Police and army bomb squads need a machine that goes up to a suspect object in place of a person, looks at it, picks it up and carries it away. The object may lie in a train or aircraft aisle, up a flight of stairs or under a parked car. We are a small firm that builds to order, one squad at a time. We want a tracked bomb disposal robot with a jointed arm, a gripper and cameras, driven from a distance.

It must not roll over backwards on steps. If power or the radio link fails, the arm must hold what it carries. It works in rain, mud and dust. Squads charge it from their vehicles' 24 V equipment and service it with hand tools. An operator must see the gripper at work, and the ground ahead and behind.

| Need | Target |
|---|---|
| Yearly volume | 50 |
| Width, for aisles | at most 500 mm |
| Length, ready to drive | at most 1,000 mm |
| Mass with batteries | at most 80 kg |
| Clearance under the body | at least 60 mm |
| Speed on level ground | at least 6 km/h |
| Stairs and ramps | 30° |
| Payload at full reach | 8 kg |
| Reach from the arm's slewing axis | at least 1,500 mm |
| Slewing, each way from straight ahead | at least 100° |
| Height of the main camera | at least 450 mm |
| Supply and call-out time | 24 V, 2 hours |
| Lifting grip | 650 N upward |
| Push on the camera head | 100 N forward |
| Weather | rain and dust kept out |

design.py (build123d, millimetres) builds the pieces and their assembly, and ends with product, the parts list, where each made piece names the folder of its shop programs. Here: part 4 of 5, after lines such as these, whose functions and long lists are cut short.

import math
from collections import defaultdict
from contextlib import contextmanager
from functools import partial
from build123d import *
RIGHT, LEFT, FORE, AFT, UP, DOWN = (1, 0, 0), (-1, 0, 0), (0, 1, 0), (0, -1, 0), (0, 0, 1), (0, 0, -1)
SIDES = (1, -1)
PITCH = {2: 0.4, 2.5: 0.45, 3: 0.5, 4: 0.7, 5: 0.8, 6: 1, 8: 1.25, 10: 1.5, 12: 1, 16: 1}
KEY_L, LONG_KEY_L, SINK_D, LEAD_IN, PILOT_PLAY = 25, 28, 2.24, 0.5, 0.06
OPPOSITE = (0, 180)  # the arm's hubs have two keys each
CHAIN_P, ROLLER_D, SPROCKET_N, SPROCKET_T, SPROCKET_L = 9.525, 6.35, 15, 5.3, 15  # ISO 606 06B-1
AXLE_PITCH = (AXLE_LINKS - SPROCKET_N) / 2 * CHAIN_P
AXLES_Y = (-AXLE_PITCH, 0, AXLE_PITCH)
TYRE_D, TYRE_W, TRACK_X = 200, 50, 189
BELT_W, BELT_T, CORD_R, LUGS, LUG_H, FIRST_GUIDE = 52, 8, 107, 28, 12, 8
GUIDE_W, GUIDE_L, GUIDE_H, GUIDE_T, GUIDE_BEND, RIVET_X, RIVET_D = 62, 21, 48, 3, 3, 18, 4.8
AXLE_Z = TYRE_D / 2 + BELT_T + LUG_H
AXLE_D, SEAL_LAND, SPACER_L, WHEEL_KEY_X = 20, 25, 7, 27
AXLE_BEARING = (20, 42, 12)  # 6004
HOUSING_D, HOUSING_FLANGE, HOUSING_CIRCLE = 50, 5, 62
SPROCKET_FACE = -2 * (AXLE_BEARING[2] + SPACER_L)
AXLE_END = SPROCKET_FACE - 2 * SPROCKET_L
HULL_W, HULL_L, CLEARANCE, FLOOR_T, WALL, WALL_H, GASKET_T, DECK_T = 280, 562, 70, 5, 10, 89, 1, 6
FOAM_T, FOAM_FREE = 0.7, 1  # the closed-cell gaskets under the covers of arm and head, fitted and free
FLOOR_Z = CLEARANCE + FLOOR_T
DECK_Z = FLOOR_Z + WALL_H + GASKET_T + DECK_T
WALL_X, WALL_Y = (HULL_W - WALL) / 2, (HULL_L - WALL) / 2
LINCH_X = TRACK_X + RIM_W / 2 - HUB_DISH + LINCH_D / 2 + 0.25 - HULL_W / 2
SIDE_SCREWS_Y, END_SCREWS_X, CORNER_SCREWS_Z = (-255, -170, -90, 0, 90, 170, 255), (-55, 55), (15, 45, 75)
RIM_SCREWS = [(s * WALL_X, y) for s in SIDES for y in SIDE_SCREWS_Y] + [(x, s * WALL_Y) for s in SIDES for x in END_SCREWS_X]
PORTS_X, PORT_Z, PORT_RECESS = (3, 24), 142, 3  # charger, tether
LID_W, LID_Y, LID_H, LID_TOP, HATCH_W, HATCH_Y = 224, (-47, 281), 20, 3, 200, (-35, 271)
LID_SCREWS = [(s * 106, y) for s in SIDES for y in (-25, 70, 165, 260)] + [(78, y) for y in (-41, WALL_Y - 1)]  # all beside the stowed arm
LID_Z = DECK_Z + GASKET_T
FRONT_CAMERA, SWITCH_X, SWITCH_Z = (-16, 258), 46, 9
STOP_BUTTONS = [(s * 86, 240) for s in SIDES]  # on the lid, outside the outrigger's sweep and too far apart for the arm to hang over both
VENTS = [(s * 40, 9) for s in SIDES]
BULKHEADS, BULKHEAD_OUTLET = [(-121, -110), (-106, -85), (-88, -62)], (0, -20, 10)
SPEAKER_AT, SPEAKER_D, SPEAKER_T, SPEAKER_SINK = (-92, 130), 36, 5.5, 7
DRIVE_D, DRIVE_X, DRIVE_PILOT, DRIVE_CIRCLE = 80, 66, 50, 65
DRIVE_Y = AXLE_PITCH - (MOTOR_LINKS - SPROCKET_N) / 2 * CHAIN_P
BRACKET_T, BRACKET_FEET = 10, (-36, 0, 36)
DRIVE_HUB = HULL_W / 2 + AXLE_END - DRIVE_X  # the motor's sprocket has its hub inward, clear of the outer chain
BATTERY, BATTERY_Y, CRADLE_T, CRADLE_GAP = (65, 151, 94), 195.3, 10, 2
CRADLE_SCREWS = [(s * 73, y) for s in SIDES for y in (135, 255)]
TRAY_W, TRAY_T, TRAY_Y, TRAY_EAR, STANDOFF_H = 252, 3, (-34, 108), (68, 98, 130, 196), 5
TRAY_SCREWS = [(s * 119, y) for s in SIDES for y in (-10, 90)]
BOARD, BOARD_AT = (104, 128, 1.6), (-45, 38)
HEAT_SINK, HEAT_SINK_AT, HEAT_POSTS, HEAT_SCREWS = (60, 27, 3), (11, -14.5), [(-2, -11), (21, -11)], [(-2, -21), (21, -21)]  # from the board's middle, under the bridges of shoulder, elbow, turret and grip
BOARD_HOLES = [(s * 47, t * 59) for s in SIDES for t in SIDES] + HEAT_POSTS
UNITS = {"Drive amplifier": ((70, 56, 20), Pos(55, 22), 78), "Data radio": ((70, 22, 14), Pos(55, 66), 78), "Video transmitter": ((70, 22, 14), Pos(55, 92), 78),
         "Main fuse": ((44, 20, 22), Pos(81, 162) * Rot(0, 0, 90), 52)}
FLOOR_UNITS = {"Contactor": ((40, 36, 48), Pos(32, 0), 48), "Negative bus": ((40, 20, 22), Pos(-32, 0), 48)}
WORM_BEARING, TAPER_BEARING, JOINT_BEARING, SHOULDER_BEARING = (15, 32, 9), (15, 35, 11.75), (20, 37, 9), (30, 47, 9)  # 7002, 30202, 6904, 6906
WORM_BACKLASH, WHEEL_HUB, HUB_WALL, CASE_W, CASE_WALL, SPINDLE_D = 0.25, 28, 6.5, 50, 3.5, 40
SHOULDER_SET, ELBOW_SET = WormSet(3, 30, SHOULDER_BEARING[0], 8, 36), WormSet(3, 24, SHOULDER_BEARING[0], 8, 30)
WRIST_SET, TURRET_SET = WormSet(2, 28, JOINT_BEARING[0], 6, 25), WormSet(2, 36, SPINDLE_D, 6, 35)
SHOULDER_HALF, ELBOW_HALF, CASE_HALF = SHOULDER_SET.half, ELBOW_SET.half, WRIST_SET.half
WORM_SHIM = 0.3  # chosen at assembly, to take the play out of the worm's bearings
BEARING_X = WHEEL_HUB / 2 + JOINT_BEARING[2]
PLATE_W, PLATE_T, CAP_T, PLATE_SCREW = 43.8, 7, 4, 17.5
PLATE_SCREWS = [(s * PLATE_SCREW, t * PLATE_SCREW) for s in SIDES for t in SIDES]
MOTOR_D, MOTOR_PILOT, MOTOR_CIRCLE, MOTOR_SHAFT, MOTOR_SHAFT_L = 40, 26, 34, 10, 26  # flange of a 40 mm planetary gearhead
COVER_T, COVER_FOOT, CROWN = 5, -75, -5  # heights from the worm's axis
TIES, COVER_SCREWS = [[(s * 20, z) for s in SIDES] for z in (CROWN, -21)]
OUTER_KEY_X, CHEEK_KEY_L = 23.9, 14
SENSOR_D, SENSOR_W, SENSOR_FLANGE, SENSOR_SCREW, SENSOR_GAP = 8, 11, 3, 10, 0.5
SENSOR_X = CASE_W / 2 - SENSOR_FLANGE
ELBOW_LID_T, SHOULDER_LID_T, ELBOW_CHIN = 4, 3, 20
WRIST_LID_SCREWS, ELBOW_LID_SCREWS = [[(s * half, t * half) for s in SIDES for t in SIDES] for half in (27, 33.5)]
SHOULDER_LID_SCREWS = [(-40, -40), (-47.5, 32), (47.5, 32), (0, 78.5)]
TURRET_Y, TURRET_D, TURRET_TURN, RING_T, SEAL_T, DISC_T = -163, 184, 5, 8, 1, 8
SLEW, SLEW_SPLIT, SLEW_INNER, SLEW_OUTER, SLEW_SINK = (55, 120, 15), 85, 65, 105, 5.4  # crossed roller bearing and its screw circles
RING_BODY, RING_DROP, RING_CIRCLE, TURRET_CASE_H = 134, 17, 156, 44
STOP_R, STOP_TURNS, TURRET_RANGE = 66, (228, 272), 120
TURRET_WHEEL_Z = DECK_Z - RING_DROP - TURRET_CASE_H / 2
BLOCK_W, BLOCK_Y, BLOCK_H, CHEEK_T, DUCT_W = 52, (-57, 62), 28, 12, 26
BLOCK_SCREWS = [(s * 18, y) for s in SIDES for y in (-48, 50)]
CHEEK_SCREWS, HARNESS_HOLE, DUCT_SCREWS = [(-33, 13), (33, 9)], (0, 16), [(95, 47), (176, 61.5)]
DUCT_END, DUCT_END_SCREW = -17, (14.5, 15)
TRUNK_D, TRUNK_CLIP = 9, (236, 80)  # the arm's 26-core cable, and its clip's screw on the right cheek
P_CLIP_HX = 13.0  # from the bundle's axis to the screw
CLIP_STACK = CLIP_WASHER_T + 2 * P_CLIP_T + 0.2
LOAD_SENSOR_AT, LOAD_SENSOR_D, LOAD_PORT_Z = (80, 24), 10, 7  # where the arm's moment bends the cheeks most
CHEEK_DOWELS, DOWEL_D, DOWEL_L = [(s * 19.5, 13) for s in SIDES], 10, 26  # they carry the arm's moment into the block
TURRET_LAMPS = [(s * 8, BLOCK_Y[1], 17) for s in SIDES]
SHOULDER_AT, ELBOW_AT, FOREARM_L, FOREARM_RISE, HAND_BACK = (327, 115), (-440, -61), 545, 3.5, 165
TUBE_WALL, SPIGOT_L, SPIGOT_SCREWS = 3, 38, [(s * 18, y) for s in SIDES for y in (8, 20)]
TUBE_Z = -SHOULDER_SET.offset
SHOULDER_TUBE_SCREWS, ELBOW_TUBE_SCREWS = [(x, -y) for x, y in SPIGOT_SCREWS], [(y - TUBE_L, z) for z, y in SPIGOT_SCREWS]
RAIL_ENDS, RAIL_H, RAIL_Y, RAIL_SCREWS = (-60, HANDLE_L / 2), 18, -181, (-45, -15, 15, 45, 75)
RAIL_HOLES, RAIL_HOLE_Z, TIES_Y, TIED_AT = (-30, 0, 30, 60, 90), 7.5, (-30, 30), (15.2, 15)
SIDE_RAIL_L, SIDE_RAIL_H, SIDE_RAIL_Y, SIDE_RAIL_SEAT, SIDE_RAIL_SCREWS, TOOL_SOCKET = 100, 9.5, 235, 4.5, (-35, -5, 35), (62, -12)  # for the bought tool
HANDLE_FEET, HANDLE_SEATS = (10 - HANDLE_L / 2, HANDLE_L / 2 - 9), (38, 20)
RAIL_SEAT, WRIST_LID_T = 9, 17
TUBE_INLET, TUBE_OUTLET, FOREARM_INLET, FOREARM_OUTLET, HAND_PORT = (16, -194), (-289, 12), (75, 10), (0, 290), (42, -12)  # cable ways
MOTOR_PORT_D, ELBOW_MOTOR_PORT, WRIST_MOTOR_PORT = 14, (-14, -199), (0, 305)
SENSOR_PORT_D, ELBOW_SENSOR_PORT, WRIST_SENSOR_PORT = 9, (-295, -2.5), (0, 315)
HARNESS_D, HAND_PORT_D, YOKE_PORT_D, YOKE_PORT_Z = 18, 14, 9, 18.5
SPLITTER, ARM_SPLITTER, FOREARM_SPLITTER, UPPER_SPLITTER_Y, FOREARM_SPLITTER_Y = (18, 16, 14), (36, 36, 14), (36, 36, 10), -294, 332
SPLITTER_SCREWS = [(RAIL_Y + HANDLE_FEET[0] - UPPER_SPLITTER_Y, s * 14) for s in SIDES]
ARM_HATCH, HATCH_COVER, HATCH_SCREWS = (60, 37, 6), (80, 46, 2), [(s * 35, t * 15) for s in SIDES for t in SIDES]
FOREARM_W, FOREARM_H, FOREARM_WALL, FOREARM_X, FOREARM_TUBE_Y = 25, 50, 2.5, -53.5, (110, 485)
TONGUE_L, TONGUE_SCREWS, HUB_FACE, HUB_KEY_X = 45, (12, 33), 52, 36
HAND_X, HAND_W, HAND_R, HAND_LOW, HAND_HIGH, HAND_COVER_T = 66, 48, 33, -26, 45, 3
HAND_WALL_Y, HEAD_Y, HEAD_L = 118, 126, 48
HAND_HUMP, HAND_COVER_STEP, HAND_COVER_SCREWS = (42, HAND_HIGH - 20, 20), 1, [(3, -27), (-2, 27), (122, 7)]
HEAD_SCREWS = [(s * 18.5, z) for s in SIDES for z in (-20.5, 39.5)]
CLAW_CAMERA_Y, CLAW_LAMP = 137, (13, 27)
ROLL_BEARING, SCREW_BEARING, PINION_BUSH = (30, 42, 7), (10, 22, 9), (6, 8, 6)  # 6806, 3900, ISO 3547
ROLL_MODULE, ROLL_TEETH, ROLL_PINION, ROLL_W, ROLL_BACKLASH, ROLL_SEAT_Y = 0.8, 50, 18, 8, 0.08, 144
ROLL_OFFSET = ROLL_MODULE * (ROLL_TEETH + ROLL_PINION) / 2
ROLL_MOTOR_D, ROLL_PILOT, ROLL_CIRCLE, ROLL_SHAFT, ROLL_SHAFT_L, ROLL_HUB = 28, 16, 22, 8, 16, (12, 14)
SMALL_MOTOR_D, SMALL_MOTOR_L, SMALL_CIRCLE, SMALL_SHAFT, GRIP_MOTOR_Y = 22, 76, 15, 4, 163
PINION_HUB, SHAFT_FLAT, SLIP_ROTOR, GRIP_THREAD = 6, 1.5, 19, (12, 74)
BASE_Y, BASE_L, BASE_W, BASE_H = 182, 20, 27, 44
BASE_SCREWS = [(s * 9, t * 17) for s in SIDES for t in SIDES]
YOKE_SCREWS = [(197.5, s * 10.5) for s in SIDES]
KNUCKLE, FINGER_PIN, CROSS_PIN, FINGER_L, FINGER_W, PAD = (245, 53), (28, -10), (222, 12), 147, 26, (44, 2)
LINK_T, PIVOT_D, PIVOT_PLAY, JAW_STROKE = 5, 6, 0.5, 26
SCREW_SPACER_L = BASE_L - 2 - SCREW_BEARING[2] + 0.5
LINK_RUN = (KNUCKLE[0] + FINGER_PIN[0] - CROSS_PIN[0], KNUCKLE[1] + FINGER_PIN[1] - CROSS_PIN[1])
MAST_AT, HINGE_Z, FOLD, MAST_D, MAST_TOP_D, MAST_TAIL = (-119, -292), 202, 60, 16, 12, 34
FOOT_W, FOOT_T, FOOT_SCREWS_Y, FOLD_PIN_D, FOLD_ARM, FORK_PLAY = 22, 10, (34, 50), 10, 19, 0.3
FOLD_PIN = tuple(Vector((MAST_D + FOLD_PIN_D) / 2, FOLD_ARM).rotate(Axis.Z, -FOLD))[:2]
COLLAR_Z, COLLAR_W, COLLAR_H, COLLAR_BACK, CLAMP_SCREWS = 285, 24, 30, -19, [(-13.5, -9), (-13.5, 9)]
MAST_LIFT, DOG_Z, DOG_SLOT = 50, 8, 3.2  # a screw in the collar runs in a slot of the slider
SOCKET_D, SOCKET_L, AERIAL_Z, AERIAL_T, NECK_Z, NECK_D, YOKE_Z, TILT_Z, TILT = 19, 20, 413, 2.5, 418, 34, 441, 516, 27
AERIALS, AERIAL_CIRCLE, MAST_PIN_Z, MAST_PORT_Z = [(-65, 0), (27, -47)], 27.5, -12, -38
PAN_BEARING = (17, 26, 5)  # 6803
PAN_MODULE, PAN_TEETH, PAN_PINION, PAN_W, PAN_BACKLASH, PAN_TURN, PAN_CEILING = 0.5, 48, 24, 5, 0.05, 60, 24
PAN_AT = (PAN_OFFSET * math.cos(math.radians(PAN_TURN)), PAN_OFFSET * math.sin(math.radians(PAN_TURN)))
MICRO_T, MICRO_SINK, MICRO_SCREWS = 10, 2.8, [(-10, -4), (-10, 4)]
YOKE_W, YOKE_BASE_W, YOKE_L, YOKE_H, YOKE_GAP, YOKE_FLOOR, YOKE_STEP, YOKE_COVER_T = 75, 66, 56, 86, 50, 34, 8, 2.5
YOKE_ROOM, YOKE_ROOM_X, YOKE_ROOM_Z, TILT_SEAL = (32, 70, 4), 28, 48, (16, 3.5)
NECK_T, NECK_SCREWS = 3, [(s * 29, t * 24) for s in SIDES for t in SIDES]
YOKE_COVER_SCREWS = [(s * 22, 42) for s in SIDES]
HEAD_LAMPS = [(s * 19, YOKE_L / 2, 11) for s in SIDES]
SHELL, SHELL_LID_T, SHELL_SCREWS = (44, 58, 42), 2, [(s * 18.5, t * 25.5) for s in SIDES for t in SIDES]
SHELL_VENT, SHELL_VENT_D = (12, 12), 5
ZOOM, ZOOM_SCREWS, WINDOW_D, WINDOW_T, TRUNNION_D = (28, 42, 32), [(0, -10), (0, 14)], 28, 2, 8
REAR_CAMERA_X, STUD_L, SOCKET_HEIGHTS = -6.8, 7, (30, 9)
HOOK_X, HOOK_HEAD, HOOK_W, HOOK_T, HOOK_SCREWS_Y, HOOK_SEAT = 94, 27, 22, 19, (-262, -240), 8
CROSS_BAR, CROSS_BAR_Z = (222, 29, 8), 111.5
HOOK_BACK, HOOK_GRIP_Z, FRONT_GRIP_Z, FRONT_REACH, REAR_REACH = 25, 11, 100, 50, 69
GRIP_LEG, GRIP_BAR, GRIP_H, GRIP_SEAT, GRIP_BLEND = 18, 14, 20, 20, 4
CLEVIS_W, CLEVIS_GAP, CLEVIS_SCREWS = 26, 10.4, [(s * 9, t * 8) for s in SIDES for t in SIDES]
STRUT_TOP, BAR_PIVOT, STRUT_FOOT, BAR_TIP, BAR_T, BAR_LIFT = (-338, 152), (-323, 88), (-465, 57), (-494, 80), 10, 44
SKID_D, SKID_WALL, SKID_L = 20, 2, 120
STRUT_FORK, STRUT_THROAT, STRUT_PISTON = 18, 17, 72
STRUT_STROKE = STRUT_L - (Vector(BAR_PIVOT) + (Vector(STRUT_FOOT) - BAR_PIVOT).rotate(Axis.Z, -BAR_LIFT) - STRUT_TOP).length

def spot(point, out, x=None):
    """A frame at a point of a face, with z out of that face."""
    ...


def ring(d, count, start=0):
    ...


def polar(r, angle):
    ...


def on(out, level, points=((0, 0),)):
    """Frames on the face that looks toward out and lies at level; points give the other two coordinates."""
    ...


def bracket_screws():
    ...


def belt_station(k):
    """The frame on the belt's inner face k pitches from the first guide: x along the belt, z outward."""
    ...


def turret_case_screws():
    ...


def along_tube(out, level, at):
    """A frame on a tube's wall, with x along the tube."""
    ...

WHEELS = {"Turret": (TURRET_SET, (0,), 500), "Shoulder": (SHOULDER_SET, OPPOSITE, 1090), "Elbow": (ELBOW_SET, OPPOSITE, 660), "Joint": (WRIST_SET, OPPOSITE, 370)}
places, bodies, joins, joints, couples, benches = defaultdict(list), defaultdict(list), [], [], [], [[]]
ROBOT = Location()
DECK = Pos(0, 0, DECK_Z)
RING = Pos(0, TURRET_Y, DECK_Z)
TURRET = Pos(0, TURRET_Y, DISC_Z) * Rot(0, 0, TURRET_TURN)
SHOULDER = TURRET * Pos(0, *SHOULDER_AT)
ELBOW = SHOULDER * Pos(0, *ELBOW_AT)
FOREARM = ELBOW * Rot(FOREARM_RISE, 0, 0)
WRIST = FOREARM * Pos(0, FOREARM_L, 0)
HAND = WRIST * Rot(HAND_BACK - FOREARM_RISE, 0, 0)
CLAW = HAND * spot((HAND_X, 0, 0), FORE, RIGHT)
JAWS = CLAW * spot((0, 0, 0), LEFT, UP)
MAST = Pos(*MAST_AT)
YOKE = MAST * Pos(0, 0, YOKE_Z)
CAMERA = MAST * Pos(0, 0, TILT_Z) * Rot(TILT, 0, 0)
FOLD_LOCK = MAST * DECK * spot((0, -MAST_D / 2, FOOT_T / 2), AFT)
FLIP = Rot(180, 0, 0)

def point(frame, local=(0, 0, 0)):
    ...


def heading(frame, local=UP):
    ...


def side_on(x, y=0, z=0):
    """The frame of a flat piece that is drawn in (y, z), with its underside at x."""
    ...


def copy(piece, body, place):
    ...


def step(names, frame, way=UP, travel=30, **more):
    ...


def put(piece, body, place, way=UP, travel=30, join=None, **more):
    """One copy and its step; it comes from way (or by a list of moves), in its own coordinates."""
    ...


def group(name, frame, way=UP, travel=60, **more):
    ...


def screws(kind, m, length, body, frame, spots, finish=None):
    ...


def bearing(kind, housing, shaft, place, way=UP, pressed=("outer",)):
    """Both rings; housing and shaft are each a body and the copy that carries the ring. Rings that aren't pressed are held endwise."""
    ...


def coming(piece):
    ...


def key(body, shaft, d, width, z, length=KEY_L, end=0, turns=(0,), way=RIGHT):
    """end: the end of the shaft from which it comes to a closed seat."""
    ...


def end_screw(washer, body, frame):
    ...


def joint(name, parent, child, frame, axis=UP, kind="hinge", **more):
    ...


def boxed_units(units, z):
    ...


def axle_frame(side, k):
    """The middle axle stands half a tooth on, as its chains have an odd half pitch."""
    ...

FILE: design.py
def build_drive_side(hand, side, axles):
    """A hull side with its three axles, and the motor that drives the last of them."""
    planes = [HULL_W / 2 + SPROCKET_FACE - n * SPROCKET_L - SPROCKET_T / 2 for n in (0, 1)]
    sprockets, motor = {}, f"{hand} motor"
    with group(f"{hand} side", side, UP, 30):
        put("Hull side", "hull", side * Pos(WALL_X, 0, FLOOR_Z))
        for k, body in enumerate(axles):
            fixed, frame = side * side_on(HULL_W / 2, AXLES_Y[k], AXLE_Z), axle_frame(side, k)
            with group(f"{body} cartridge", fixed, UP, 80):
                housing, axle = put("Axle housing", "hull", fixed), coming("Axle")
                bearing("Axle bearing", ("hull", housing), (body, axle), fixed * Pos(0, 0, SPROCKET_FACE + SPACER_L))
                put("Bearing spacer", body, frame * Pos(0, 0, SPROCKET_FACE / 2))
                bearing("Axle bearing", ("hull", housing), (body, axle), fixed * Pos(0, 0, -AXLE_BEARING[2]))
                put("Housing circlip", "hull", fixed)
                put("Axle seal", "hull", fixed * Pos(0, 0, 3), join=(housing, "press"))
                put("Axle", body, frame, UP, 80)
            screws("Cap", 5, 14, "hull", fixed, on(UP, HOUSING_FLANGE, ring(HOUSING_CIRCLE, 4, 45)))
            put("Bearing spacer", body, frame * Pos(0, 0, SPROCKET_FACE), DOWN, 40)
            key(body, frame, AXLE_D, 6, AXLE_END + SPROCKET_L + 1)
            for n in (0, 1):
                sprockets[k, n] = put("Sprocket" if k or n else "Sprocket spacer", body, frame * Pos(0, 0, SPROCKET_FACE - n * SPROCKET_L) * FLIP, UP, 35)
            end_screw("Small end washer", body, frame * Pos(0, 0, AXLE_END) * FLIP)
            joint(body, "hull", body, Pos(frame.position), LEFT)
    screws("Countersunk", 4, 16, "hull", side, on(DOWN, CLEARANCE, [(WALL_X, y) for y in SIDE_SCREWS_Y]))
    face = side * side_on(DRIVE_X, DRIVE_Y, AXLE_Z)
    shaft = side * spot((DRIVE_X, DRIVE_Y, AXLE_Z), RIGHT, DOWN)
    with group(f"{hand} drive", side, UP, 100):
        step([copy("Drive motor", "hull", face), copy("Drive motor shaft", motor, shaft)], face)
        put("Motor bracket", "hull", face, UP, 40)
        screws("Countersunk", 6, 20, "hull", face, on(UP, BRACKET_T, ring(DRIVE_CIRCLE, 4, 45)))
        end = shaft * Pos(0, 0, DRIVE_HUB + SPROCKET_L)
        sprockets[3, 1] = put("Sprocket", motor, end * FLIP, DOWN)
        end_screw("Small end washer", motor, end)
    screws("Countersunk", 5, 14, "hull", side, on(DOWN, CLEARANCE, bracket_screws()[:3]))
    joint(motor, "hull", motor, Pos(face.position), LEFT)
    # A floating tensioner takes up each chain's slack in both directions of drive. The chains are drawn new, straight and at rest on the hull
    for piece, span, plane, start, follower, driver in (("Axle chain", AXLE_PITCH, 0, 1, 1, 2), ("Axle chain", AXLE_PITCH, 1, -1, 0, 1), ("Motor chain", AXLE_PITCH - DRIVE_Y, 1, 1, 3, 2)):
        run = side * spot((planes[plane], start * AXLE_PITCH, AXLE_Z), (-start, 0, 0), (0, -start, 0))
        tensioner, = step([copy("Chain tensioner", "hull", run * Pos(span / 2, 0))], ROBOT, UP, 80)
        chain = put(piece, "hull", run, in_place="threaded")
        joins.append([tensioner, chain, "clamp"])
        couples.append({"follows": [*axles, motor][follower], "drive": axles[driver], "between": [sprockets[follower, plane], sprockets[driver, plane]], "belt": chain})


def build_track(hand, side, axles):
    """The belt is riveted on the bench and laid round its three wheels, and all are pushed on the axles together."""
    loop, frames = side * side_on(TRACK_X, 0, AXLE_Z), [axle_frame(side, k) for k in range(len(axles))]
    for body, frame in zip(axles, frames):
        key(body, frame, AXLE_D, 6, WHEEL_KEY_X)
    with group(f"{hand} wheels", loop, UP, 80):
        for body, frame in zip(axles, frames):
            wheel = frame * Pos(0, 0, TRACK_X - HULL_W / 2)
            with group(f"{body} tyre", frame):
                rim = put("Rim", body, wheel)
                put("Tyre", body, wheel, UP, 60, join=(rim, "glue"))
        with group(f"{hand} belt", loop, in_place="wound"):
            cord = put("Belt cord", "hull", loop)
            put("Belt", "hull", loop, join=(cord, "overmould"), in_place="poured")
        stations = [loop * belt_station(k) for k in range(LUGS)]
        for station in stations:
            put("Track guide", "hull", station, DOWN, 10)
        for station in stations:
            step([copy("Track rivet", "hull", station * Pos(0, s * RIVET_X, BELT_T)) for s in SIDES], station, UP, 12)
    for body, frame in zip(axles, frames):
        pin = frame * Pos(0, 0, LINCH_X) * Rot(0, 0, 180)
        put("Wheel pin", body, pin, [(22, 0, 0), (0, 0, 30)])
        put("Wheel pin ring", body, pin, in_place="opened")


def build_worm(name, unit, case, wheel, gears, turn, piece, ends, sense=1):
    """Worm, bearings, motor and cover in a case. unit: x along the wheel's shaft, z toward the worm; turn: the wheel's angle."""
    (body, _), (tail, nose), spinner, axis = case, ends, f"{name} worm", gears.offset
    shaft, kind = unit * spot((0, 0, axis), FORE, DOWN) * Rot(0, 0, gears.teeth * turn), "Taper" if gears.bearing == TAPER_BEARING else "Worm"
    with group(spinner, shaft, DOWN, gears.thread, lead=gears.lead, at=point(shaft)):
        screw = put(piece, spinner, shaft)
        bearing(kind + " bearing", case, (spinner, screw), shaft * Pos(0, 0, WORM_SHIM - tail), DOWN, ("inner",))
    put(kind + " shim", body, shaft * Pos(0, 0, -tail), DOWN)
    bearing(kind + " bearing", case, (spinner, screw), shaft * Pos(0, 0, nose) * FLIP, DOWN, pressed=())
    plate, motor, arched = unit * spot((0, nose, axis), FORE, LEFT), name.capitalize() + " motor", gears in (ELBOW_SET, WRIST_SET)
    drive = [copy(motor, body, plate * Pos(0, 0, PLATE_T) * FLIP), copy(motor + " shaft", spinner, shaft * Pos(0, 0, nose + PLATE_T) * FLIP)]
    if gears is TURRET_SET:
        put("Motor plate", body, plate)
        step(drive, plate, UP, 40)
    else:
        with group(f"{name} motor", plate, UP, 40):
            step(drive, plate)
            put("Arched motor plate" if arched else "Motor plate", body, plate, DOWN)
            screws("Countersunk", 4, 12, body, plate, on(DOWN, 0, ring(MOTOR_CIRCLE, 4, 45)))
    cover = unit * spot((0, -tail, axis), AFT, RIGHT)
    put("Case cover" if arched else "Worm cap", body, cover)
    if arched:
        step([copy("Long tie screw" if gears is ELBOW_SET else "Tie screw", body, cover * Pos(*p, COVER_T)) for p in TIES], cover, UP, 105)
        screws("Button", 3, 10, body, cover, on(UP, COVER_T, COVER_SCREWS))
    elif gears is TURRET_SET:
        step([copy("Turret tie screw", body, cover * Pos(*p, CAP_T)) for p in PLATE_SCREWS], cover, UP, 95)
    else:
        screws("Button", 4, 10, body, cover, on(UP, CAP_T, PLATE_SCREWS))
        screws("Cap", 4, 14, body, plate, on(UP, PLATE_T, PLATE_SCREWS))
    sensor = unit * spot((SENSOR_X, gears.sensor_r, 0), RIGHT, DOWN)
    put("Angle sensor", body, sensor, UP, 15)
    screws("Countersunk", 3, 10, body, sensor, on(UP, SENSOR_FLANGE, [(SENSOR_SCREW, 0)]))
    joint(spinner, body, spinner, shaft)
    couples.append({"follows": spinner, "drive": name, "ratio": sense * gears.teeth, "between": [screw, wheel]})


def build_gear_case(name, kind, unit, body, shaft_body, turn, lid, out=1):
    """The shoulder, elbow or wrist gear; kind names its wheel and shaft, and out is the side on which the shaft is longer."""
    gears = WHEELS[kind][0]
    bearings, key_l = ("Joint bearing", KEY_L) if gears is WRIST_SET else ("Shoulder bearing", LONG_KEY_L)
    hub = unit * Rot(turn, 0, 0) * spot((0, 0, 0), RIGHT, UP)
    frame = hub if out > 0 else hub * FLIP
    case, shaft = (body, put(name.capitalize() + " case", body, unit)), (shaft_body, coming(kind + " shaft"))
    bearing(bearings, case, shaft, hub * Pos(0, 0, WHEEL_HUB / 2), DOWN)
    with group(f"{name} shaft", unit, LEFT, 90):
        put(kind + " shaft", shaft_body, frame)
        key(shaft_body, frame, gears.bore, gears.key, 0, key_l, turns=OPPOSITE)
        wheel = put(kind + " wheel", shaft_body, hub, UP, 70)
        put(kind + " sensor ring", shaft_body, hub, UP, 50, join=(wheel, "press"))
    with group(f"{name} lid", unit, LEFT, 50):
        put(lid, body, unit)
        bearing(bearings, (body, f"{lid}-1"), shaft, hub * Pos(0, 0, -BEARING_X))
    if gears is SHOULDER_SET:
        screws("Countersunk", 3, 10, body, unit, on(LEFT, -CASE_W / 2, SHOULDER_LID_SCREWS))
        build_worm(name, unit, case, wheel, gears, turn, "Shoulder worm", (SHOULDER_HALF, SHOULDER_HALF + SPIGOT_L))
        for end in (hub, hub * FLIP):
            put("Shoulder spacer", shaft_body, end * Pos(0, 0, BEARING_X))
            key(shaft_body, end, gears.bore, gears.key, OUTER_KEY_X + CHEEK_KEY_L / 2, CHEEK_KEY_L, turns=OPPOSITE, way=UP)
        return
    if gears is ELBOW_SET:
        screws("Countersunk", 4, 12, body, unit, on(LEFT, -CASE_W / 2 - ELBOW_LID_T, ELBOW_LID_SCREWS))
        build_worm(name, unit, case, wheel, gears, turn, "Elbow worm", (ELBOW_HALF, ELBOW_HALF))
        key(shaft_body, frame, gears.bore, gears.key, OUTER_KEY_X + key_l / 2, key_l, turns=OPPOSITE, way=UP)
    else:
        screws("Countersunk", 4, 25, body, unit, on(LEFT, -CASE_W / 2 - WRIST_LID_T, WRIST_LID_SCREWS))
        build_worm(name, unit, case, wheel, gears, turn, "Worm", (CASE_HALF, CASE_HALF))
        key(shaft_body, frame, gears.bore, gears.key, HUB_KEY_X, end=1, turns=OPPOSITE)
    end_screw("Large end washer" if gears is ELBOW_SET else "Small end washer", shaft_body, frame * Pos(0, 0, -BEARING_X) * FLIP)


def build_deck():
    top, turning = RING * Pos(0, 0, RING_T), TURRET * Pos(0, 0, -DISC_T - SEAL_T)
    spindle = turning * Rot(0, 0, 180)
    unit = spot((0, TURRET_Y, TURRET_WHEEL_Z), LEFT, DOWN)
    hub = unit * Rot(-TURRET_TURN, 0, 0) * spot((0, 0, 0), RIGHT, UP)
    put("Deck", "hull", DECK)
    base = put("Turret ring", "hull", RING)
    screws("Countersunk", 6, 14, "hull", top, on(UP, 0, ring(RING_CIRCLE, 8, 22.5)))
    step([copy("Slew outer ring", "hull", top), copy("Slew inner ring", "turret", turning)], top)
    screws("Cap", 5, 18, "hull", top, on(UP, -SLEW_SINK, ring(SLEW_OUTER, 8, 22.5)))
    put("Turret seal", "hull", top, join=(base, "glue"))
    put("Turret spindle", "turret", spindle, UP, 80)
    put("Turret disc", "turret", TURRET)
    screws("Countersunk", 5, 20, "turret", TURRET, on(UP, 0, ring(SLEW_INNER, 8)))
    screws("Cap", 6, 12, "turret", TURRET, on(UP, 0, [polar(STOP_R, a) for a in STOP_TURNS]))
    key("turret", hub, SPINDLE_D, 6, 0)
    with group("turret wheel", hub, UP, 40):
        wheel = put("Turret wheel", "turret", hub)
        put("Turret sensor ring", "turret", hub, join=(wheel, "press"))
    put("Turret circlip", "turret", hub * Pos(0, 0, WHEEL_HUB / 2))
    case = ("hull", put("Turret case", "hull", unit, RIGHT, 60))
    screws("Cap", 5, 50, "hull", unit, on(RIGHT, TURRET_CASE_H / 2, turret_case_screws()))
    build_worm("turret", unit, case, wheel, TURRET_SET, -TURRET_TURN, "Worm", (CASE_HALF, CASE_HALF), -1)
    put("Electronics tray", "hull", DECK * Pos(0, 0, -DECK_T), DOWN)
    screws("Button", 4, 8, "hull", DECK, on(DOWN, -DECK_T - TRAY_T, TRAY_SCREWS))
    boxed_units(UNITS, DECK_Z - DECK_T)
    board = DECK * Pos(*BOARD_AT, -DECK_T)
    step([copy("Board standoff", "hull", board * Pos(*p)) for p in BOARD_HOLES], board)
    sink = put("Heat sink", "hull", board)
    screws("Countersunk", 3, 8, "hull", board, on(UP, HEAT_SINK[2], HEAT_SCREWS))
    put("Thermal pad", "hull", board * Pos(0, 0, HEAT_SINK[2]), join=(sink, "glue"))
    step([copy("Bulkhead elbow", "hull", DECK * Pos(*p)) for p in BULKHEADS], DECK)


def build_hull():
    put("Floor", "hull", Pos(0, 0, CLEARANCE))
    cradle = put("Battery cradle", "hull", Pos(0, 0, FLOOR_Z))
    put("Cradle liner", "hull", Pos(0, BATTERY_Y, FLOOR_Z), join=(cradle, "glue"))
    screws("Button", 4, 14, "hull", ROBOT, on(UP, FLOOR_Z + CRADLE_T, CRADLE_SCREWS))
    boxed_units(FLOOR_UNITS, FLOOR_Z)
    for track in TRACKS:
        build_drive_side(*track)
    for wall, s in (("Front wall", 1), ("Rear wall", -1)):
        put(wall, "hull", Pos(0, s * WALL_Y, FLOOR_Z), (0, s, 0))
        screws("Countersunk", 4, 16, "hull", ROBOT, on(DOWN, CLEARANCE, [(x, s * WALL_Y) for x in END_SCREWS_X]))
        for out in (RIGHT, LEFT):
            screws("Countersunk", 4, 20, "hull", ROBOT, on(out, out[0] * HULL_W / 2, [(s * WALL_Y, FLOOR_Z + z) for z in CORNER_SCREWS_Z]))
    put("Speaker", "hull", on(AFT, WALL_Y - WALL / 2 + SPEAKER_SINK, [SPEAKER_AT])[0], UP, 12, join=("Front wall-1", "glue"))
    for socket, x in zip(("Charge socket", "Tether socket"), PORTS_X):
        put(socket, "hull", spot((x, PORT_RECESS - HULL_L / 2, PORT_Z), AFT))
    put("Deck gasket", "hull", Pos(0, 0, FLOOR_Z + WALL_H))
    with group("deck", ROBOT, UP, 80):
        build_deck()
    screws("Countersunk", 4, 16, "hull", DECK, on(UP, 0, RIM_SCREWS))
    board = DECK * Pos(*BOARD_AT, STANDOFF_H - DECK_T)  # the leads come up through the tray's window, and are plugged in before it goes down through the hatch
    put("Controller board", "hull", board)
    screws("Button", 3, 5, "hull", board, on(UP, BOARD[2], BOARD_HOLES))
    for s in SIDES:
        put("Battery", "hull", Pos(s * BATTERY[0] / 2, BATTERY_Y, FLOOR_Z), UP, 110)
    put("Lid gasket", "hull", DECK)
    frame = Pos(0, 0, LID_Z)
    with group("lid", ROBOT):
        lid = put("Lid", "hull", frame)
        for s in SIDES:
            put("Battery pad", "hull", frame * Pos(0, BATTERY_Y + s * 25, LID_H - LID_TOP) * Rot(90, 0, 0), AFT, join=(lid, "glue"))
        put("Front camera", "hull", frame * Pos(*FRONT_CAMERA, LID_H))
        put("Thin nut", "hull", frame * Pos(*FRONT_CAMERA, LID_H - LID_TOP) * FLIP, UP, 10)
        put("Power switch", "hull", frame * spot((SWITCH_X, LID_Y[0], SWITCH_Z), AFT, UP))
        for at in STOP_BUTTONS:
            put("Stop button", "hull", frame * Pos(*at, LID_H))
            put("Stop button nut", "hull", frame * Pos(*at, LID_H - LID_TOP) * FLIP)
        step([copy("Vent", "hull", frame * p) for p in on(FORE, LID_Y[1], VENTS)], frame, FORE)
    screws("Countersunk", 4, 25, "hull", frame, on(UP, LID_H, LID_SCREWS))


def close_tube(body, tube, hatch, seals):
    """The leads are plugged into the splitter through the hatch; then their ways are sealed, and the hatch is shut."""
    for piece, *way in seals:
        put(piece, body, places[tube][0] * along_tube(*way), UP, 4, join=(f"{tube}-1", "press"))
    put("Hatch gasket", body, hatch)
    put("Hatch cover", body, hatch * Pos(0, 0, FOAM_T))
    screws("Countersunk", 3, 6, body, hatch, on(UP, FOAM_T + HATCH_COVER[2], HATCH_SCREWS))


def build_arm():
    core = put("Turret block", "turret", TURRET)
    put("Turret bush", "turret", TURRET * side_on(20, *HARNESS_HOLE), join=(core, "press"))
    screws("Countersunk", 6, 35, "turret", TURRET, on(UP, BLOCK_H, BLOCK_SCREWS))
    step([copy("Lamp", "turret", TURRET * spot(p, FORE)) for p in TURRET_LAMPS], TURRET, FORE)
    put("Thin lead bush", "turret", TURRET * spot((0, BLOCK_Y[1], LOAD_PORT_Z), FORE), join=(core, "press"))
    tube, rail = SHOULDER * Pos(0, -SHOULDER_HALF, TUBE_Z), SHOULDER * Pos(0, RAIL_Y, TUBE_Z + CASE_W / 2)
    hatch = SHOULDER * along_tube(DOWN, TUBE_Z - CASE_W / 2, (0, UPPER_SPLITTER_Y))
    with group("upper arm", TURRET):
        put("Upper arm tube", "upper arm", tube)
        put("Handle saddle", "upper arm", rail * Pos(0, HANDLE_FEET[0], 0))
        splitter = hatch * Pos(0, 0, TUBE_WALL - CASE_W)
        put("Arm splitter", "upper arm", splitter, UP, 60)
        screws("Cap", 4, 25, "upper arm", splitter, on(UP, ARM_SPLITTER[2], SPLITTER_SCREWS))
        with group("shoulder gear", SHOULDER, FORE, 200):
            build_gear_case("shoulder", "Shoulder", SHOULDER * FLIP, "upper arm", "turret", 90, "Shoulder lid")
        for out in (UP, DOWN):
            screws("Button", 5, 12, "upper arm", tube, on(out, out[2] * CASE_W / 2, SHOULDER_TUBE_SCREWS))
        with group("elbow gear", ELBOW, AFT, 120):
            build_gear_case("elbow", "Elbow", ELBOW, "upper arm", "forearm", FOREARM_RISE - 90, "Elbow lid", -1)
        for out in (RIGHT, LEFT):
            screws("Button", 5, 12, "upper arm", tube, on(out, out[0] * CASE_W / 2, ELBOW_TUBE_SCREWS))
        close_tube("upper arm", "Upper arm tube", hatch, [("Inlet seal", UP, CASE_W / 2, TUBE_INLET), ("Trunk seal", LEFT, -CASE_W / 2, TUBE_OUTLET),
                                                          ("Motor lead bush", UP, CASE_W / 2, ELBOW_MOTOR_PORT), ("Thin lead bush", RIGHT, CASE_W / 2, ELBOW_SENSOR_PORT)])
        put("Tool rail", "upper arm", rail)
        screws("Cap", 3, 12, "upper arm", rail, on(UP, RAIL_SEAT, [(0, y) for y in RAIL_SCREWS]))
        put("Handle", "upper arm", rail * Pos(0, 0, RAIL_H))
        for y, z, length in zip(HANDLE_FEET, HANDLE_SEATS, (14, 30)):
            screws("Cap", 6, length, "upper arm", rail, on(UP, RAIL_H + z, [(0, y)]))
        for y in TIES_Y:
            put("Cable tie", "upper arm", rail * Pos(0, y, 0), join=("Tool rail-1", "tie"), in_place="tied")
        for out, x in ((RIGHT, BLOCK_W / 2), (LEFT, -BLOCK_W / 2 - CHEEK_T)):
            with group("right cheek" if out == RIGHT else "left cheek", TURRET, out, 30):
                cheek = put("Outrigger cheek", "turret", TURRET * side_on(x))
                put("Load sensor", "turret", TURRET * side_on(x, *LOAD_SENSOR_AT), join=(cheek, "press"))
            end_screw("Large end washer", "turret", SHOULDER * spot((out[0] * (BLOCK_W / 2 + CHEEK_T), 0, 0), out))
    for out in (RIGHT, LEFT):
        for place in on(out, out[0] * (BLOCK_W / 2 + CHEEK_T - DOWEL_L), CHEEK_DOWELS):
            put("Cheek dowel", "turret", TURRET * place, join=(core, "press"))
        screws("Button", 8, 25, "turret", TURRET, on(out, out[0] * (BLOCK_W / 2 + CHEEK_T), CHEEK_SCREWS))
    duct = TURRET * side_on(BLOCK_W / 2 + CHEEK_T)
    put("Cable duct", "turret", duct)
    screws("Button", 5, 35, "turret", duct, on(UP, DUCT_W, DUCT_SCREWS))
    screws("Button", 5, 6, "turret", duct, on(LEFT, DUCT_END, [DUCT_END_SCREW]))
    put("Clip washer", "turret", duct * Pos(*TRUNK_CLIP))
    clip = duct * spot((*TRUNK_CLIP, CLIP_STACK), DOWN, AFT) * Pos(-P_CLIP_HX, 0, 0)
    step([copy("P-clip band", "turret", clip), copy("P-clip liner", "turret", clip)], duct)
    screws("Button", 5, 12, "turret", duct, on(UP, CLIP_STACK, [TRUNK_CLIP]))
    put("Forearm root", "forearm", FOREARM, LEFT, 35)
    end_screw("Large end washer", "forearm", FOREARM * spot((-HUB_FACE, 0, 0), LEFT))
    put("Forearm tube", "forearm", FOREARM * Pos(FOREARM_X, FOREARM_TUBE_Y[0], 0), FORE, 50)
    with group("wrist gear", WRIST, FORE):
        build_gear_case("wrist", "Joint", WRIST, "forearm", "hand", HAND_BACK - FOREARM_RISE - 90, "Forearm end")
    for out in (UP, DOWN):
        screws("Button", 5, 12, "forearm", FOREARM, on(out, out[2] * FOREARM_H / 2, [(FOREARM_X, y + s * v) for y, s in zip(FOREARM_TUBE_Y, SIDES) for v in TONGUE_SCREWS]))
    outside = FOREARM * Pos(FOREARM_X - FOREARM_W / 2, 0, 0)
    mount = outside * spot((0, SIDE_RAIL_Y, 0), LEFT, UP)
    put("Side rail", "forearm", mount)
    screws("Button", 4, 8, "forearm", mount, on(UP, SIDE_RAIL_SEAT, [(0, y) for y in SIDE_RAIL_SCREWS]))
    put("Tool socket", "forearm", outside * Pos(0, FOREARM_TUBE_Y[0], 0) * spot((0, *TOOL_SOCKET), LEFT))
    hatch = outside * along_tube(LEFT, 0, (FOREARM_SPLITTER_Y, 0))
    splitter = hatch * Pos(0, 0, FOREARM_WALL - FOREARM_W)
    put("Forearm splitter", "forearm", splitter)
    screws("Button", 4, 14, "forearm", splitter, on(UP, FOREARM_SPLITTER[2], SPLITTER_SCREWS))
    close_tube("forearm", "Forearm tube", hatch, [("Trunk seal", RIGHT, FOREARM_W / 2, FOREARM_INLET), ("Trunk seal", DOWN, -FOREARM_H / 2, FOREARM_OUTLET),
                                                  ("Motor lead bush", UP, FOREARM_H / 2, WRIST_MOTOR_PORT), ("Thin lead bush", DOWN, -FOREARM_H / 2, WRIST_SENSOR_PORT)])


def pivot(body, frame):
    half = BASE_W / 2 + LINK_T
    put("Pivot pin", body, frame * Pos(0, 0, half), UP, 45)
    put("Pin clip", body, frame * Pos(0, 0, -half - PIVOT_PLAY - 0.7), RIGHT, 10)


def build_claw():
    collar = CLAW * Pos(0, 0, BASE_Y + 2)
    with group("claw base", CLAW, UP, 90):
        base = put("Claw base", "claw", CLAW * Pos(0, 0, BASE_Y))
        bearing("Screw bearing", ("claw", base), ("grip screw", "Grip screw-1"), collar, DOWN)
    screws("Cap", 4, 25, "claw", CLAW, on(UP, BASE_Y + BASE_L, BASE_SCREWS))
    put("Screw spacer", "grip screw", collar * Pos(0, 0, SCREW_BEARING[2]), UP, 70)
    put("Bearing nut", "grip screw", collar * Pos(0, 0, SCREW_BEARING[2] + SCREW_SPACER_L), UP, 60)
    put("Crosshead", "crosshead", JAWS * Pos(CROSS_PIN[0], 0), RIGHT, 60)
    put("Jaw stop washer", "grip screw", collar * Pos(0, 0, GRIP_THREAD[1]))
    screws("Cap", 5, 14, "grip screw", collar, on(UP, GRIP_THREAD[1] + 2))
    for face in (JAWS, JAWS * FLIP):
        put("Claw plate", "claw", face * Pos(0, 0, BASE_W / 2))
        screws("Button", 4, 16, "claw", face, on(UP, BASE_W / 2 + LINK_T, YOKE_SCREWS))
    for which, frame, pins in (("upper", JAWS, FLIP), ("lower", JAWS * FLIP, ROBOT)):
        finger, link, knuckle = f"{which} finger", f"{which} link", frame * Pos(*KNUCKLE)
        with group(finger, knuckle, FORE):
            name = put("Finger", finger, knuckle)
            put("Finger pad", finger, knuckle * Pos(FINGER_L - PAD[0] / 2, PAD[1] - KNUCKLE[1]), AFT, join=(name, "glue"))
        pivot("claw", knuckle * pins)
        for way, z in ((UP, BASE_W / 2), (DOWN, -BASE_W / 2 - LINK_T)):
            put("Finger link", link, frame * Pos(*CROSS_PIN, z) * Rot(0, 0, math.degrees(math.atan2(LINK_RUN[1], LINK_RUN[0]))), way)
        pivot(link, frame * Pos(*CROSS_PIN) * pins)
        pivot(link, knuckle * Pos(*FINGER_PIN) * pins)
        joint(finger, "claw", finger, knuckle)
        joint(link, "crosshead", link, frame * Pos(*CROSS_PIN))
        loops.append({"between": [link, finger], "at": point(knuckle * Pos(*FINGER_PIN)), "axis": heading(frame)})


def build_hand():
    head, roll, grip = HAND * Pos(HAND_X, 0, 0), CLAW * Pos(0, -ROLL_OFFSET, HAND_WALL_Y) * Rot(0, 0, 90), CLAW * Pos(0, 0, GRIP_MOTOR_Y)
    teeth, front = ROLL_SEAT_Y - ROLL_W - 1, HEAD_Y + HEAD_L
    with group("hand", HAND, RIGHT, 40):
        body = put("Hand body", "hand", HAND)
        put("Hand bush", "hand", HAND * on(LEFT, HAND_X - HAND_W / 2, [HAND_PORT])[0], join=(body, "press"))
        capsule = CLAW * Pos(0, 0, GRIP_MOTOR_Y - SMALL_MOTOR_L - SLIP_ROTOR)
        stator, rotor = step([copy("Slip ring", "hand", capsule), copy("Slip ring rotor", "claw", capsule)], CLAW, UP, 80)
        joins.extend([[stator, body, "glue"], [rotor, "Grip motor-1", "glue"]])
        step([copy("Roll motor", "hand", roll), copy("Roll motor shaft", "roll pinion", roll * Rot(0, 0, 90))], HAND, [(0, -2.5, 0), (40, 0, 0)])
        put("Harness splitter", "hand", HAND * Pos(HAND_X, 44, -23) * Rot(0, 0, -90), FORE, 40, join=(body, "glue"))
        screws("Cap", 3, 14, "hand", roll, on(UP, HEAD_Y - HAND_WALL_Y, ring(ROLL_CIRCLE, 4, 45)))
        put("Roll pinion", "roll pinion", roll * Pos(0, 0, teeth - HAND_WALL_Y))
        with group("roll head", CLAW):
            housing, spindle = ("hand", put("Roll head", "hand", head)), ("claw", "Roll spindle-1")
            put("Pinion bush", "hand", CLAW * Pos(0, -ROLL_OFFSET, ROLL_SEAT_Y), DOWN, join=(housing[1], "press"))
            for y, way in ((ROLL_SEAT_Y, DOWN), (front - ROLL_BEARING[2], UP)):
                bearing("Roll bearing", housing, spindle, CLAW * Pos(0, 0, y), way, ("outer", "inner"))
            with group("roll spindle", CLAW, UP, 100):
                put("Roll spindle", "claw", CLAW)
                step([copy("Grip motor", "claw", grip), copy("Grip motor shaft", "grip screw", grip)], grip, DOWN, 60)
                screws("Cap", 2, 8, "claw", grip, on(UP, 4, ring(SMALL_CIRCLE, 4, 45)))
                put("Grip screw", "grip screw", CLAW * Pos(0, 0, BASE_Y + 2))
            key("claw", CLAW, ROLL_BEARING[0], 3, teeth + 5, 8, -1)
            put("Roll gear", "claw", CLAW * Pos(0, 0, teeth), DOWN, 60)
            put("Roll circlip", "claw", CLAW * Pos(0, 0, teeth) * FLIP, UP, 60)
        screws("Countersunk", 4, 55, "hand", head, on(FORE, front, HEAD_SCREWS), "zinc steel")
        put("Lamp", "hand", head * on(FORE, front, [CLAW_LAMP])[0])
        put("Claw camera", "hand", head * Pos(0, CLAW_CAMERA_Y, HAND_HIGH))
        build_claw()
    end_screw("End washer", "hand", HAND * side_on(HUB_FACE))
    cover = HAND * side_on(HAND_X + HAND_W / 2 + FOAM_T)
    with group("hand cover", cover):
        plate = put("Hand cover", "hand", cover)
        put("Hand gasket", "hand", cover, DOWN, join=(plate, "glue"))
    screws("Button", 3, 10, "hand", cover, on(UP, HAND_COVER_T, HAND_COVER_SCREWS))
    joint("roll pinion", "hand", "roll pinion", roll)
    joint("grip screw", "claw", "grip screw", grip)
    couples.append({"follows": "roll pinion", "drive": "claw roll", "ratio": -ROLL_TEETH / ROLL_PINION, "between": ["Roll pinion-1", "Roll gear-1"]})
    couples.append({"follows": "grip screw", "drive": "jaws", "ratio": -360 / PITCH[10], "between": ["Grip screw-1", "Crosshead-1"]})

def build_head():
    gears, floor = 1 + PAN_W, YOKE_ROOM_X
    pan, tilt = YOKE * spot((*PAN_AT, PAN_CEILING - MICRO_T), DOWN, RIGHT), MAST * spot((floor, 0, TILT_Z), LEFT, UP)
    plate = MAST * Pos(0, 0, AERIAL_Z)
    spigot = put("Pan spigot", "mast top", plate)
    with group("pan neck", MAST):
        neck = put("Pan neck", "head", YOKE)
        for z, way in ((NECK_Z, DOWN), (YOKE_Z - PAN_BEARING[2], UP)):
            bearing("Pan bearing", ("head", neck), ("mast top", spigot), MAST * Pos(0, 0, z), way, ("outer", "inner"))
    put("Pan gear", "mast top", YOKE * Pos(0, 0, 1) * Rot(0, 0, 180 / PAN_TEETH), join=(spigot, "press"))
    stator, rotor = step([copy("Slip ring", "mast top", YOKE * Pos(0, 0, gears)), copy("Slip ring rotor", "head", YOKE * Pos(0, 0, gears))], MAST)
    joins.extend([[stator, spigot, "glue"], [rotor, "Head yoke-1", "glue"]])
    with group("yoke", MAST):
        yoke = put("Head yoke", "head", YOKE)
        for out in (RIGHT, LEFT):
            put("Yoke bush", "head", YOKE * spot((out[0] * floor, 0, YOKE_PORT_Z), out), join=(yoke, "press"))
        with group("pan motor", pan):
            step([copy("Head motor", "head", pan), copy("Head motor shaft", "pan pinion", pan)], pan)
            pinion = YOKE * spot((*PAN_AT, gears), DOWN, RIGHT)
            put("Pan pinion", "pan pinion", pinion)
            screws("Set", 3, 3, "pan pinion", pinion, on(RIGHT, SHAFT_FLAT + 3, [(0, -PINION_HUB / 2)]))
        screws("Cap", 2, 14, "head", pan, on(UP, 0, MICRO_SCREWS))
        with group("camera", MAST):
            shell = put("Camera shell", "camera", CAMERA)
            put("Zoom camera", "camera", CAMERA, UP, 45)
            screws("Countersunk", 3, 10, "camera", CAMERA, on(DOWN, -SHELL[2] / 2, ZOOM_SCREWS))
            put("Camera window", "camera", CAMERA * spot((0, SHELL[1] / 2, 0), FORE), join=(shell, "glue"))
            put("Camera socket", "camera", CAMERA * spot((0, -SHELL[1] / 2, 0), AFT))
            put("Camera vent", "camera", CAMERA * spot((SHELL[0] / 2, *SHELL_VENT), RIGHT), join=(shell, "press"))
            for out in (RIGHT, LEFT):
                put("Tilt seal", "camera", CAMERA * spot((out[0] * SHELL[0] / 2, 0, 0), out), join=(shell, "glue"))
        put("Tilt trunnion", "camera", CAMERA * spot((-SHELL[0] / 2, 0, 0), LEFT))
        step([copy("Head motor", "head", tilt), copy("Head motor shaft", "camera", CAMERA * spot((floor, 0, 0), LEFT, UP))], tilt, DOWN)
        screws("Cap", 2, 10, "head", tilt, on(DOWN, MICRO_SINK - MICRO_T, MICRO_SCREWS))
        screws("Set", 3, 16, "camera", CAMERA, on(UP, SHAFT_FLAT + 16, [(SHELL[0] / 2 - 3, 0)]))
        put("Camera gasket", "camera", CAMERA * Pos(0, 0, SHELL[2] / 2 - SHELL_LID_T - FOAM_T))
        put("Camera lid", "camera", CAMERA * Pos(0, 0, SHELL[2] / 2 - SHELL_LID_T))
        screws("Button", 3, 8, "camera", CAMERA, on(UP, SHELL[2] / 2, SHELL_SCREWS))
        for turn in (0, 180):
            cover = YOKE * Rot(0, 0, turn) * side_on(YOKE_W / 2 + FOAM_T)
            put("Yoke gasket", "head", cover * Pos(0, 0, -FOAM_T))
            put("Yoke cover", "head", cover)
            screws("Button", 3, 8, "head", cover, on(UP, YOKE_COVER_T, YOKE_COVER_SCREWS))
        step([copy("Lamp", "head", YOKE * spot(p, FORE)) for p in HEAD_LAMPS], YOKE, FORE)
    screws("Countersunk", 3, 10, "head", YOKE, on(DOWN, -NECK_T, NECK_SCREWS))
    put("Aerial plate", "mast top", plate, DOWN)
    screws("Button", 3, 6, "mast top", plate, on(DOWN, -AERIAL_T, ring(AERIAL_CIRCLE, 4, 45)))
    for name, at, height in zip(("Whip aerial", "Rod aerial"), AERIALS, SOCKET_HEIGHTS):
        put(name + " socket", "mast top", plate * Pos(*at))
        put("Thin nut", "mast top", plate * Pos(*at, -AERIAL_T) * FLIP, UP, 10)
        put(name, "mast top", plate * Pos(*at, height))
    joint("pan pinion", "head", "pan pinion", pan, DOWN)
    couples.append({"follows": "pan pinion", "drive": "pan", "ratio": PAN_TEETH / PAN_PINION, "between": ["Pan pinion-1", "Pan gear-1"]})


def build_mast():
    hinge, collar = MAST * Pos(0, 0, HINGE_Z), MAST * Pos(0, 0, COLLAR_Z)
    with group("mast", MAST):
        foot = put("Mast foot", "hull", MAST * DECK)
        put("Fold stop pin", "hull", hinge * side_on(0, *FOLD_PIN) * Rot(0, 0, -FOLD), join=(foot, "press"))
        tube = put("Mast tube", "mast", hinge)
        screws("Button", 5, 30, "hull", hinge, on(LEFT, -FOOT_W / 2))
        put("Hinge nut", "hull", hinge * side_on(FOOT_W / 2), UP, 10)
        put("Fold screw", "fold screw", FOLD_LOCK)
        put("Mast collar", "mast", collar, join=(tube, "clamp"))
        screws("Cap", 4, 22, "mast", collar, on(RIGHT, COLLAR_W / 2, CLAMP_SCREWS[:1]))
        put("Rear camera", "mast", collar * spot((REAR_CAMERA_X, COLLAR_BACK, 0), AFT, RIGHT))
        put("Mast slider", "mast top", MAST * Pos(0, 0, AERIAL_Z), UP, 100)
        dog, = screws("Button", 3, 8, "mast", collar, on(LEFT, -COLLAR_W / 2, [(0, DOG_Z)]))
        stops.append({"joint": "mast lift", "at": MAST_LIFT, "between": ["Mast slider-1", dog]})
        put("Collar knob", "mast", collar * side_on(COLLAR_W / 2, *CLAMP_SCREWS[1]))
    screws("Countersunk", 5, 16, "hull", MAST * DECK, on(UP, FOOT_T, [(0, y) for y in FOOT_SCREWS_Y]))
    with group("mast head", MAST):
        build_head()
    put("Mast pin", "mast top", MAST * spot((0, -SOCKET_D / 2, AERIAL_Z + MAST_PIN_Z), AFT, UP), UP, 40)
    screws("Button", 3, 5, "mast top", MAST, on(FORE, SOCKET_D / 2, [(0, AERIAL_Z + MAST_PIN_Z)]))


def build_anti_flip():
    for s in SIDES:
        put("Hanger hook", "hull", Pos(s * HOOK_X, -HULL_L / 2, DECK_Z), AFT, 80)
    screws("Cap", 6, 14, "hull", DECK, on(UP, HOOK_SEAT, [(s * HOOK_X, y) for s in SIDES for y in HOOK_SCREWS_Y]))
    face = spot((0, -HULL_L / 2 - HOOK_T, CROSS_BAR_Z), AFT, RIGHT)
    strut = spot((0, *STRUT_FOOT), Vector(0, *STRUT_TOP) - (0, *STRUT_FOOT), RIGHT)
    with group("anti-flip gear", face):
        put("Cross bar", "hull", face)
        put("Bar clevis", "hull", Pos(face.position) * Pos(0, -CROSS_BAR[2], 0), AFT)
        screws("Countersunk", 4, 16, "hull", face, on(DOWN, 0, CLEVIS_SCREWS))
        with group("anti-flip bar", face):
            bar = put("Anti-flip bar", "bar", side_on(0, *BAR_PIVOT))
            skid = put("Skid tube", "bar", side_on(0, *BAR_TIP), UP, 100, join=(bar, "weld"))  # TIG fillets
            for out in (RIGHT, LEFT):
                put("Skid plug", "bar", spot((out[0] * SKID_L / 2, *BAR_TIP), out), join=(skid, "press"))
        step([copy("Strut body", "strut", strut), copy("Strut rod", "strut rod", strut)], ROBOT)
        for at in (BAR_PIVOT, STRUT_TOP):
            put("Clevis pin", "hull", spot((-CLEVIS_W / 2, *at), LEFT, UP), UP, 40)
            put("Clevis nut", "hull", side_on(CLEVIS_W / 2, *at), UP, 12)
        put("Strut pin", "strut", spot((-STRUT_FORK / 2, *STRUT_FOOT), LEFT, UP), UP, 40)
    screws_at = [face * Pos(s * HOOK_X, 0, CROSS_BAR[2]) * Rot(0, 0, 70) for s in SIDES]
    step([copy("Ring screw", "hull", p) for p in screws_at], face)
    joint("bar", "hull", "bar", Pos(0, *BAR_PIVOT), LEFT, range=[0, BAR_LIFT], holds_by="load")
    joint("strut", "bar", "strut", strut, RIGHT)
    joint("strut rod", "strut", "strut rod", strut, DOWN, "slide", range=[0, STRUT_STROKE])
    loops.append({"between": ["strut rod", "hull"], "at": [0, *STRUT_TOP], "axis": list(RIGHT)})


def build_grips():
    for piece, face, z, turn in (("Front grip", HULL_L / 2, FRONT_GRIP_Z, 0), ("Rear grip", HULL_L / 2 + HOOK_BACK, DECK_Z + HOOK_GRIP_Z, 180)):
        frame = Rot(0, 0, turn) * Pos(0, face, z)
        put(piece, "hull", frame, FORE)
        screws("Cap", 6, 30, "hull", frame, on(FORE, GRIP_SEAT, [(s * HOOK_X, 0) for s in SIDES]))


# The left side is the right one turned about z; the last axle of each is the one that its motor drives.
TRACKS = [("right", ROBOT, ["right rear wheel", "right middle wheel", "right track"]), ("left", Rot(0, 0, 180), ["left front wheel", "left middle wheel", "left track"])]
loops = []
stops = [{"joint": "mast fold", "at": FOLD, "between": ["Mast tube-1", "Fold stop pin-1"]}, {"joint": "mast lift", "at": 0, "between": ["Mast slider-1", "Button screw M5x30-1"]},
         {"joint": "jaws", "at": JAW_STROKE, "between": ["Crosshead-1", "Jaw stop washer-1"]}, {"joint": "bar", "at": 0, "between": ["Strut body-1", "Strut rod-1"]}]
joint("turret", "hull", "turret", TURRET, range=[-TURRET_RANGE - TURRET_TURN, TURRET_RANGE - TURRET_TURN], after={"elbow": 90, "shoulder": 95})
joint("shoulder", "turret", "upper arm", SHOULDER, LEFT, range=[0, 180], after={"elbow": 170})
joint("elbow", "upper arm", "forearm", ELBOW, RIGHT, range=[0, 270], after={"shoulder": 90})  # the controller keeps it off the hull: to 185 with the shoulder stowed, from 20 with it upright
joint("wrist", "forearm", "hand", WRIST, RIGHT, range=[FOREARM_RISE - HAND_BACK - 90, 0], after={"elbow": 45})
joint("claw roll", "hand", "claw", CLAW * Pos(0, 0, ROLL_SEAT_Y), after={"wrist": -90})
joint("jaws", "claw", "crosshead", CLAW * Pos(0, 0, CROSS_PIN[0]), UP, "slide", range=[0, JAW_STROKE], after={"wrist": -90})
SCREW_OUT = 55 * 360
joint("fold screw", "hull", "fold screw", FOLD_LOCK, UP, "screw", pitch=PITCH[5], range=[0, SCREW_OUT], comes_out=True)
joint("mast fold", "hull", "mast", MAST * Pos(0, 0, HINGE_Z), LEFT, range=[0, FOLD], after={"fold screw": SCREW_OUT}, holds_by=["Fold screw-1", "Mast tube-1"])
joint("mast lift", "mast", "mast top", MAST * Pos(0, 0, COLLAR_Z), UP, "slide", range=[0, MAST_LIFT], holds_by=["Mast collar-1", "Mast slider-1"])
joint("pan", "mast top", "head", YOKE)
joint("tilt", "head", "camera", CAMERA, RIGHT, range=[-90 - TILT, 90 - TILT])
build_hull()
build_anti_flip()
build_grips()
build_arm()
build_hand()
build_mast()
for each_track in TRACKS:
    build_track(*each_track)


# ---------------------------------------------------------------- wiring
# Rails
#   24 V battery: two 12 V 8 Ah blocks in series, on 6 mm2 leads; their two hours are those of a call-out, most of which is spent standing and looking.
#     The fuse block, 30 from the positive post and right under the lid, feeds the contactor's two poles (40 A, 15 A) and, through the key switch, the board's converters (5 A).
#     The charge socket feeds in through its 10 A fuse and the blocking diode, so its pins are dead; the charger or a spare pack on it lifts the arm off a flat battery. All return to the negative bus.
#   24 V drives: first pole, 40 A; the amplifier limits what it draws to 30 A. 24 V arm motors: second pole, 15 A on 1.5 mm2, to the board.
#     The coil (0.13 A) is fed through both stop buttons in series and switched by the board, which drops it when the link is lost. All four brakes then close.
#   12 V, 3 A, and 5 V, 1 A: step-down converters on the board. 3.3 V, 0.3 A: its regulator, for the processor and the sensors.
# Motors
#   right and left drive (15 A, 45 A peak), brushless, their spring brakes and encoders: drive amplifier, a motor cable and a brake and encoder lead each
#   shoulder (5 A, 8 A peak) and elbow (3.6 A, 6 A peak): DRV8245 bridges; their spring brakes (0.25 A): two low-side outputs; arm trunk
#     Hot and at rated current these two lose 1.6 W and 0.8 W, which pass through the thermal pad and the heat sink into the tray.
#   turret (2 A, 3 A peak): DRV8871 bridge over the same sink, 5 A contacts, turret lead; wrist (1.6 A), roll (0.8 A) and grip (1.3 A): DRV8871 bridges, arm trunk, the grip through the slip ring
#   pan and tilt (0.3 A): DRV8871 bridges on 12 V, mast lead and slip ring
# Sensors, lamps and the rest
#   turret, shoulder, elbow and wrist angle sensors: analogue inputs, turret sensor lead and arm trunk; roll and grip encoders: counter inputs, arm trunk, the grip's zeroed on its stop
#   two load sensors in the outrigger's cheeks: the board's bridge converter, load sensor lead
#   pan and tilt absolute encoders: timer inputs, mast lead and slip ring (the pan's repeats each half turn, and the board stores which half); pitch and roll: tilt sensor on the board
#   front, rear, zoom and claw cameras: 12 V; their video and the microphone's sound go to the video transmitter's switch, and the chosen video also to the tether socket
#   five lamps: one low-side output; speaker: the board's amplifier; tool socket: 12 V and a serial line for a bought tool's own control box, arm trunk
#   data radio, drive amplifier, zoom and tether: serial ports. There is no fan: the hull takes the heat.
# Trunks
#   arm 26 cores, forearm 17, hand 12, mast 13. The duct and the clip keep the arm trunk on the cheek's back, 30 above the lugs at any slew; its loop between clip and ties serves the shoulder's 180 degrees.
#   The mast's leads pass under the outrigger's sweep and climb on the mast's inboard side, beyond the end of that sweep.
cables = []


def cable(d, colour, *runs):
    """Each run is a body, its frame and the corners that the cable passes there. Corners are bent as widely as their neighbours allow."""
    owners, corners = zip(*[(body, Vector(point(frame, p))) for body, frame, *points in runs for p in points])
    ways = [(b - a).normalized() for a, b in zip(corners, corners[1:])]
    turns = [0] + [math.radians(a.get_angle(b)) / 2 for a, b in zip(ways, ways[1:])] + [0]
    room = [(b - a).length / max(math.tan(s) + math.tan(t), 0.01) for a, b, s, t in zip(corners, corners[1:], turns, turns[1:])]
    through = [(owners[0], corners[0], ways[0])]
    for k in range(1, len(ways)):
        r, before, after = min(0.95 * room[k - 1], 0.95 * room[k], 8 * d), ways[k - 1], ways[k]
        leg, crown = r * math.tan(turns[k]), (after - before).normalized() * (r / math.cos(turns[k]) - r)
        through += [(owners[k], corners[k] + shift, way) for shift, way in ((before * -leg, before), (crown, (before + after).normalized()), (after * leg, after))]
    through.append((owners[-1], corners[-1], ways[-1]))
    cables.append({"d": d, "finish": colour + " rubber", "through": [[body, [round(c, 3) for c in p], [round(c, 4) for c in way]] for body, p, way in through]})


def pair(d, colour, *runs):
    """A lead and its black return, side by side in a way of diameter d."""
    cable(d, colour, *runs)
    through = cables.pop()["through"]
    for s, finish in zip(SIDES, (colour, "black")):
        aside, lead = Vector(1, 1, 1), []
        for body, p, way in through:
            aside = (aside - Vector(way) * aside.dot(Vector(way))).normalized()
            lead.append([body, [round(c, 3) for c in Vector(p) + aside * s * d / 4], way])
        cables.append({"d": d / 2, "finish": finish + " rubber", "through": lead})


IN_HULL, IN_TURRET, IN_UPPER_ARM, IN_FOREARM, AT_WRIST = ("hull", ROBOT), ("turret", TURRET), ("upper arm", SHOULDER), ("forearm", FOREARM), ("forearm", WRIST)
IN_HAND, IN_CLAW, ON_MAST, ON_MAST_TOP, IN_HEAD, IN_CAMERA = ("hand", HAND), ("claw", HAND), ("mast", MAST), ("mast top", MAST), ("head", YOKE), ("camera", CAMERA)
cable(TRUNK_D, "black",  # arm trunk
      (*IN_HULL, (-22, -17, 170), (-21.5, -17, 136.5), (21, -24.5, 97), (59.5, -24, 85), (92, -24, 81), (99.5, -131, 79.5), (45.5, -160.5, 80), (-5, -163, 84), (-4, -164, 138)),
      (*IN_TURRET, (-8, 1.5, 15), (53, -2, 18), (54.5, 34.5, 33.5), (42.5, 55.5, 39), (43.5, 72, 47.5), (43.5, 132, 93), (34, 185, 93), (34, 261, 93), (32, 296, 122.5), (32.5, 304, 177), (33, 237, 177)),
      (*IN_UPPER_ARM, (33.5, -92, 15), (15.2, -107.5, -18.5), (15.2, -229, -18.5), (16.5, -259, -42), (13, -276, -44.5)))
cable(3, "black", (*IN_HULL, (-48, -10, 170), (-48, -11, 156), (-25, -17, 150)))  # arm trunk's branch to the brakes' socket
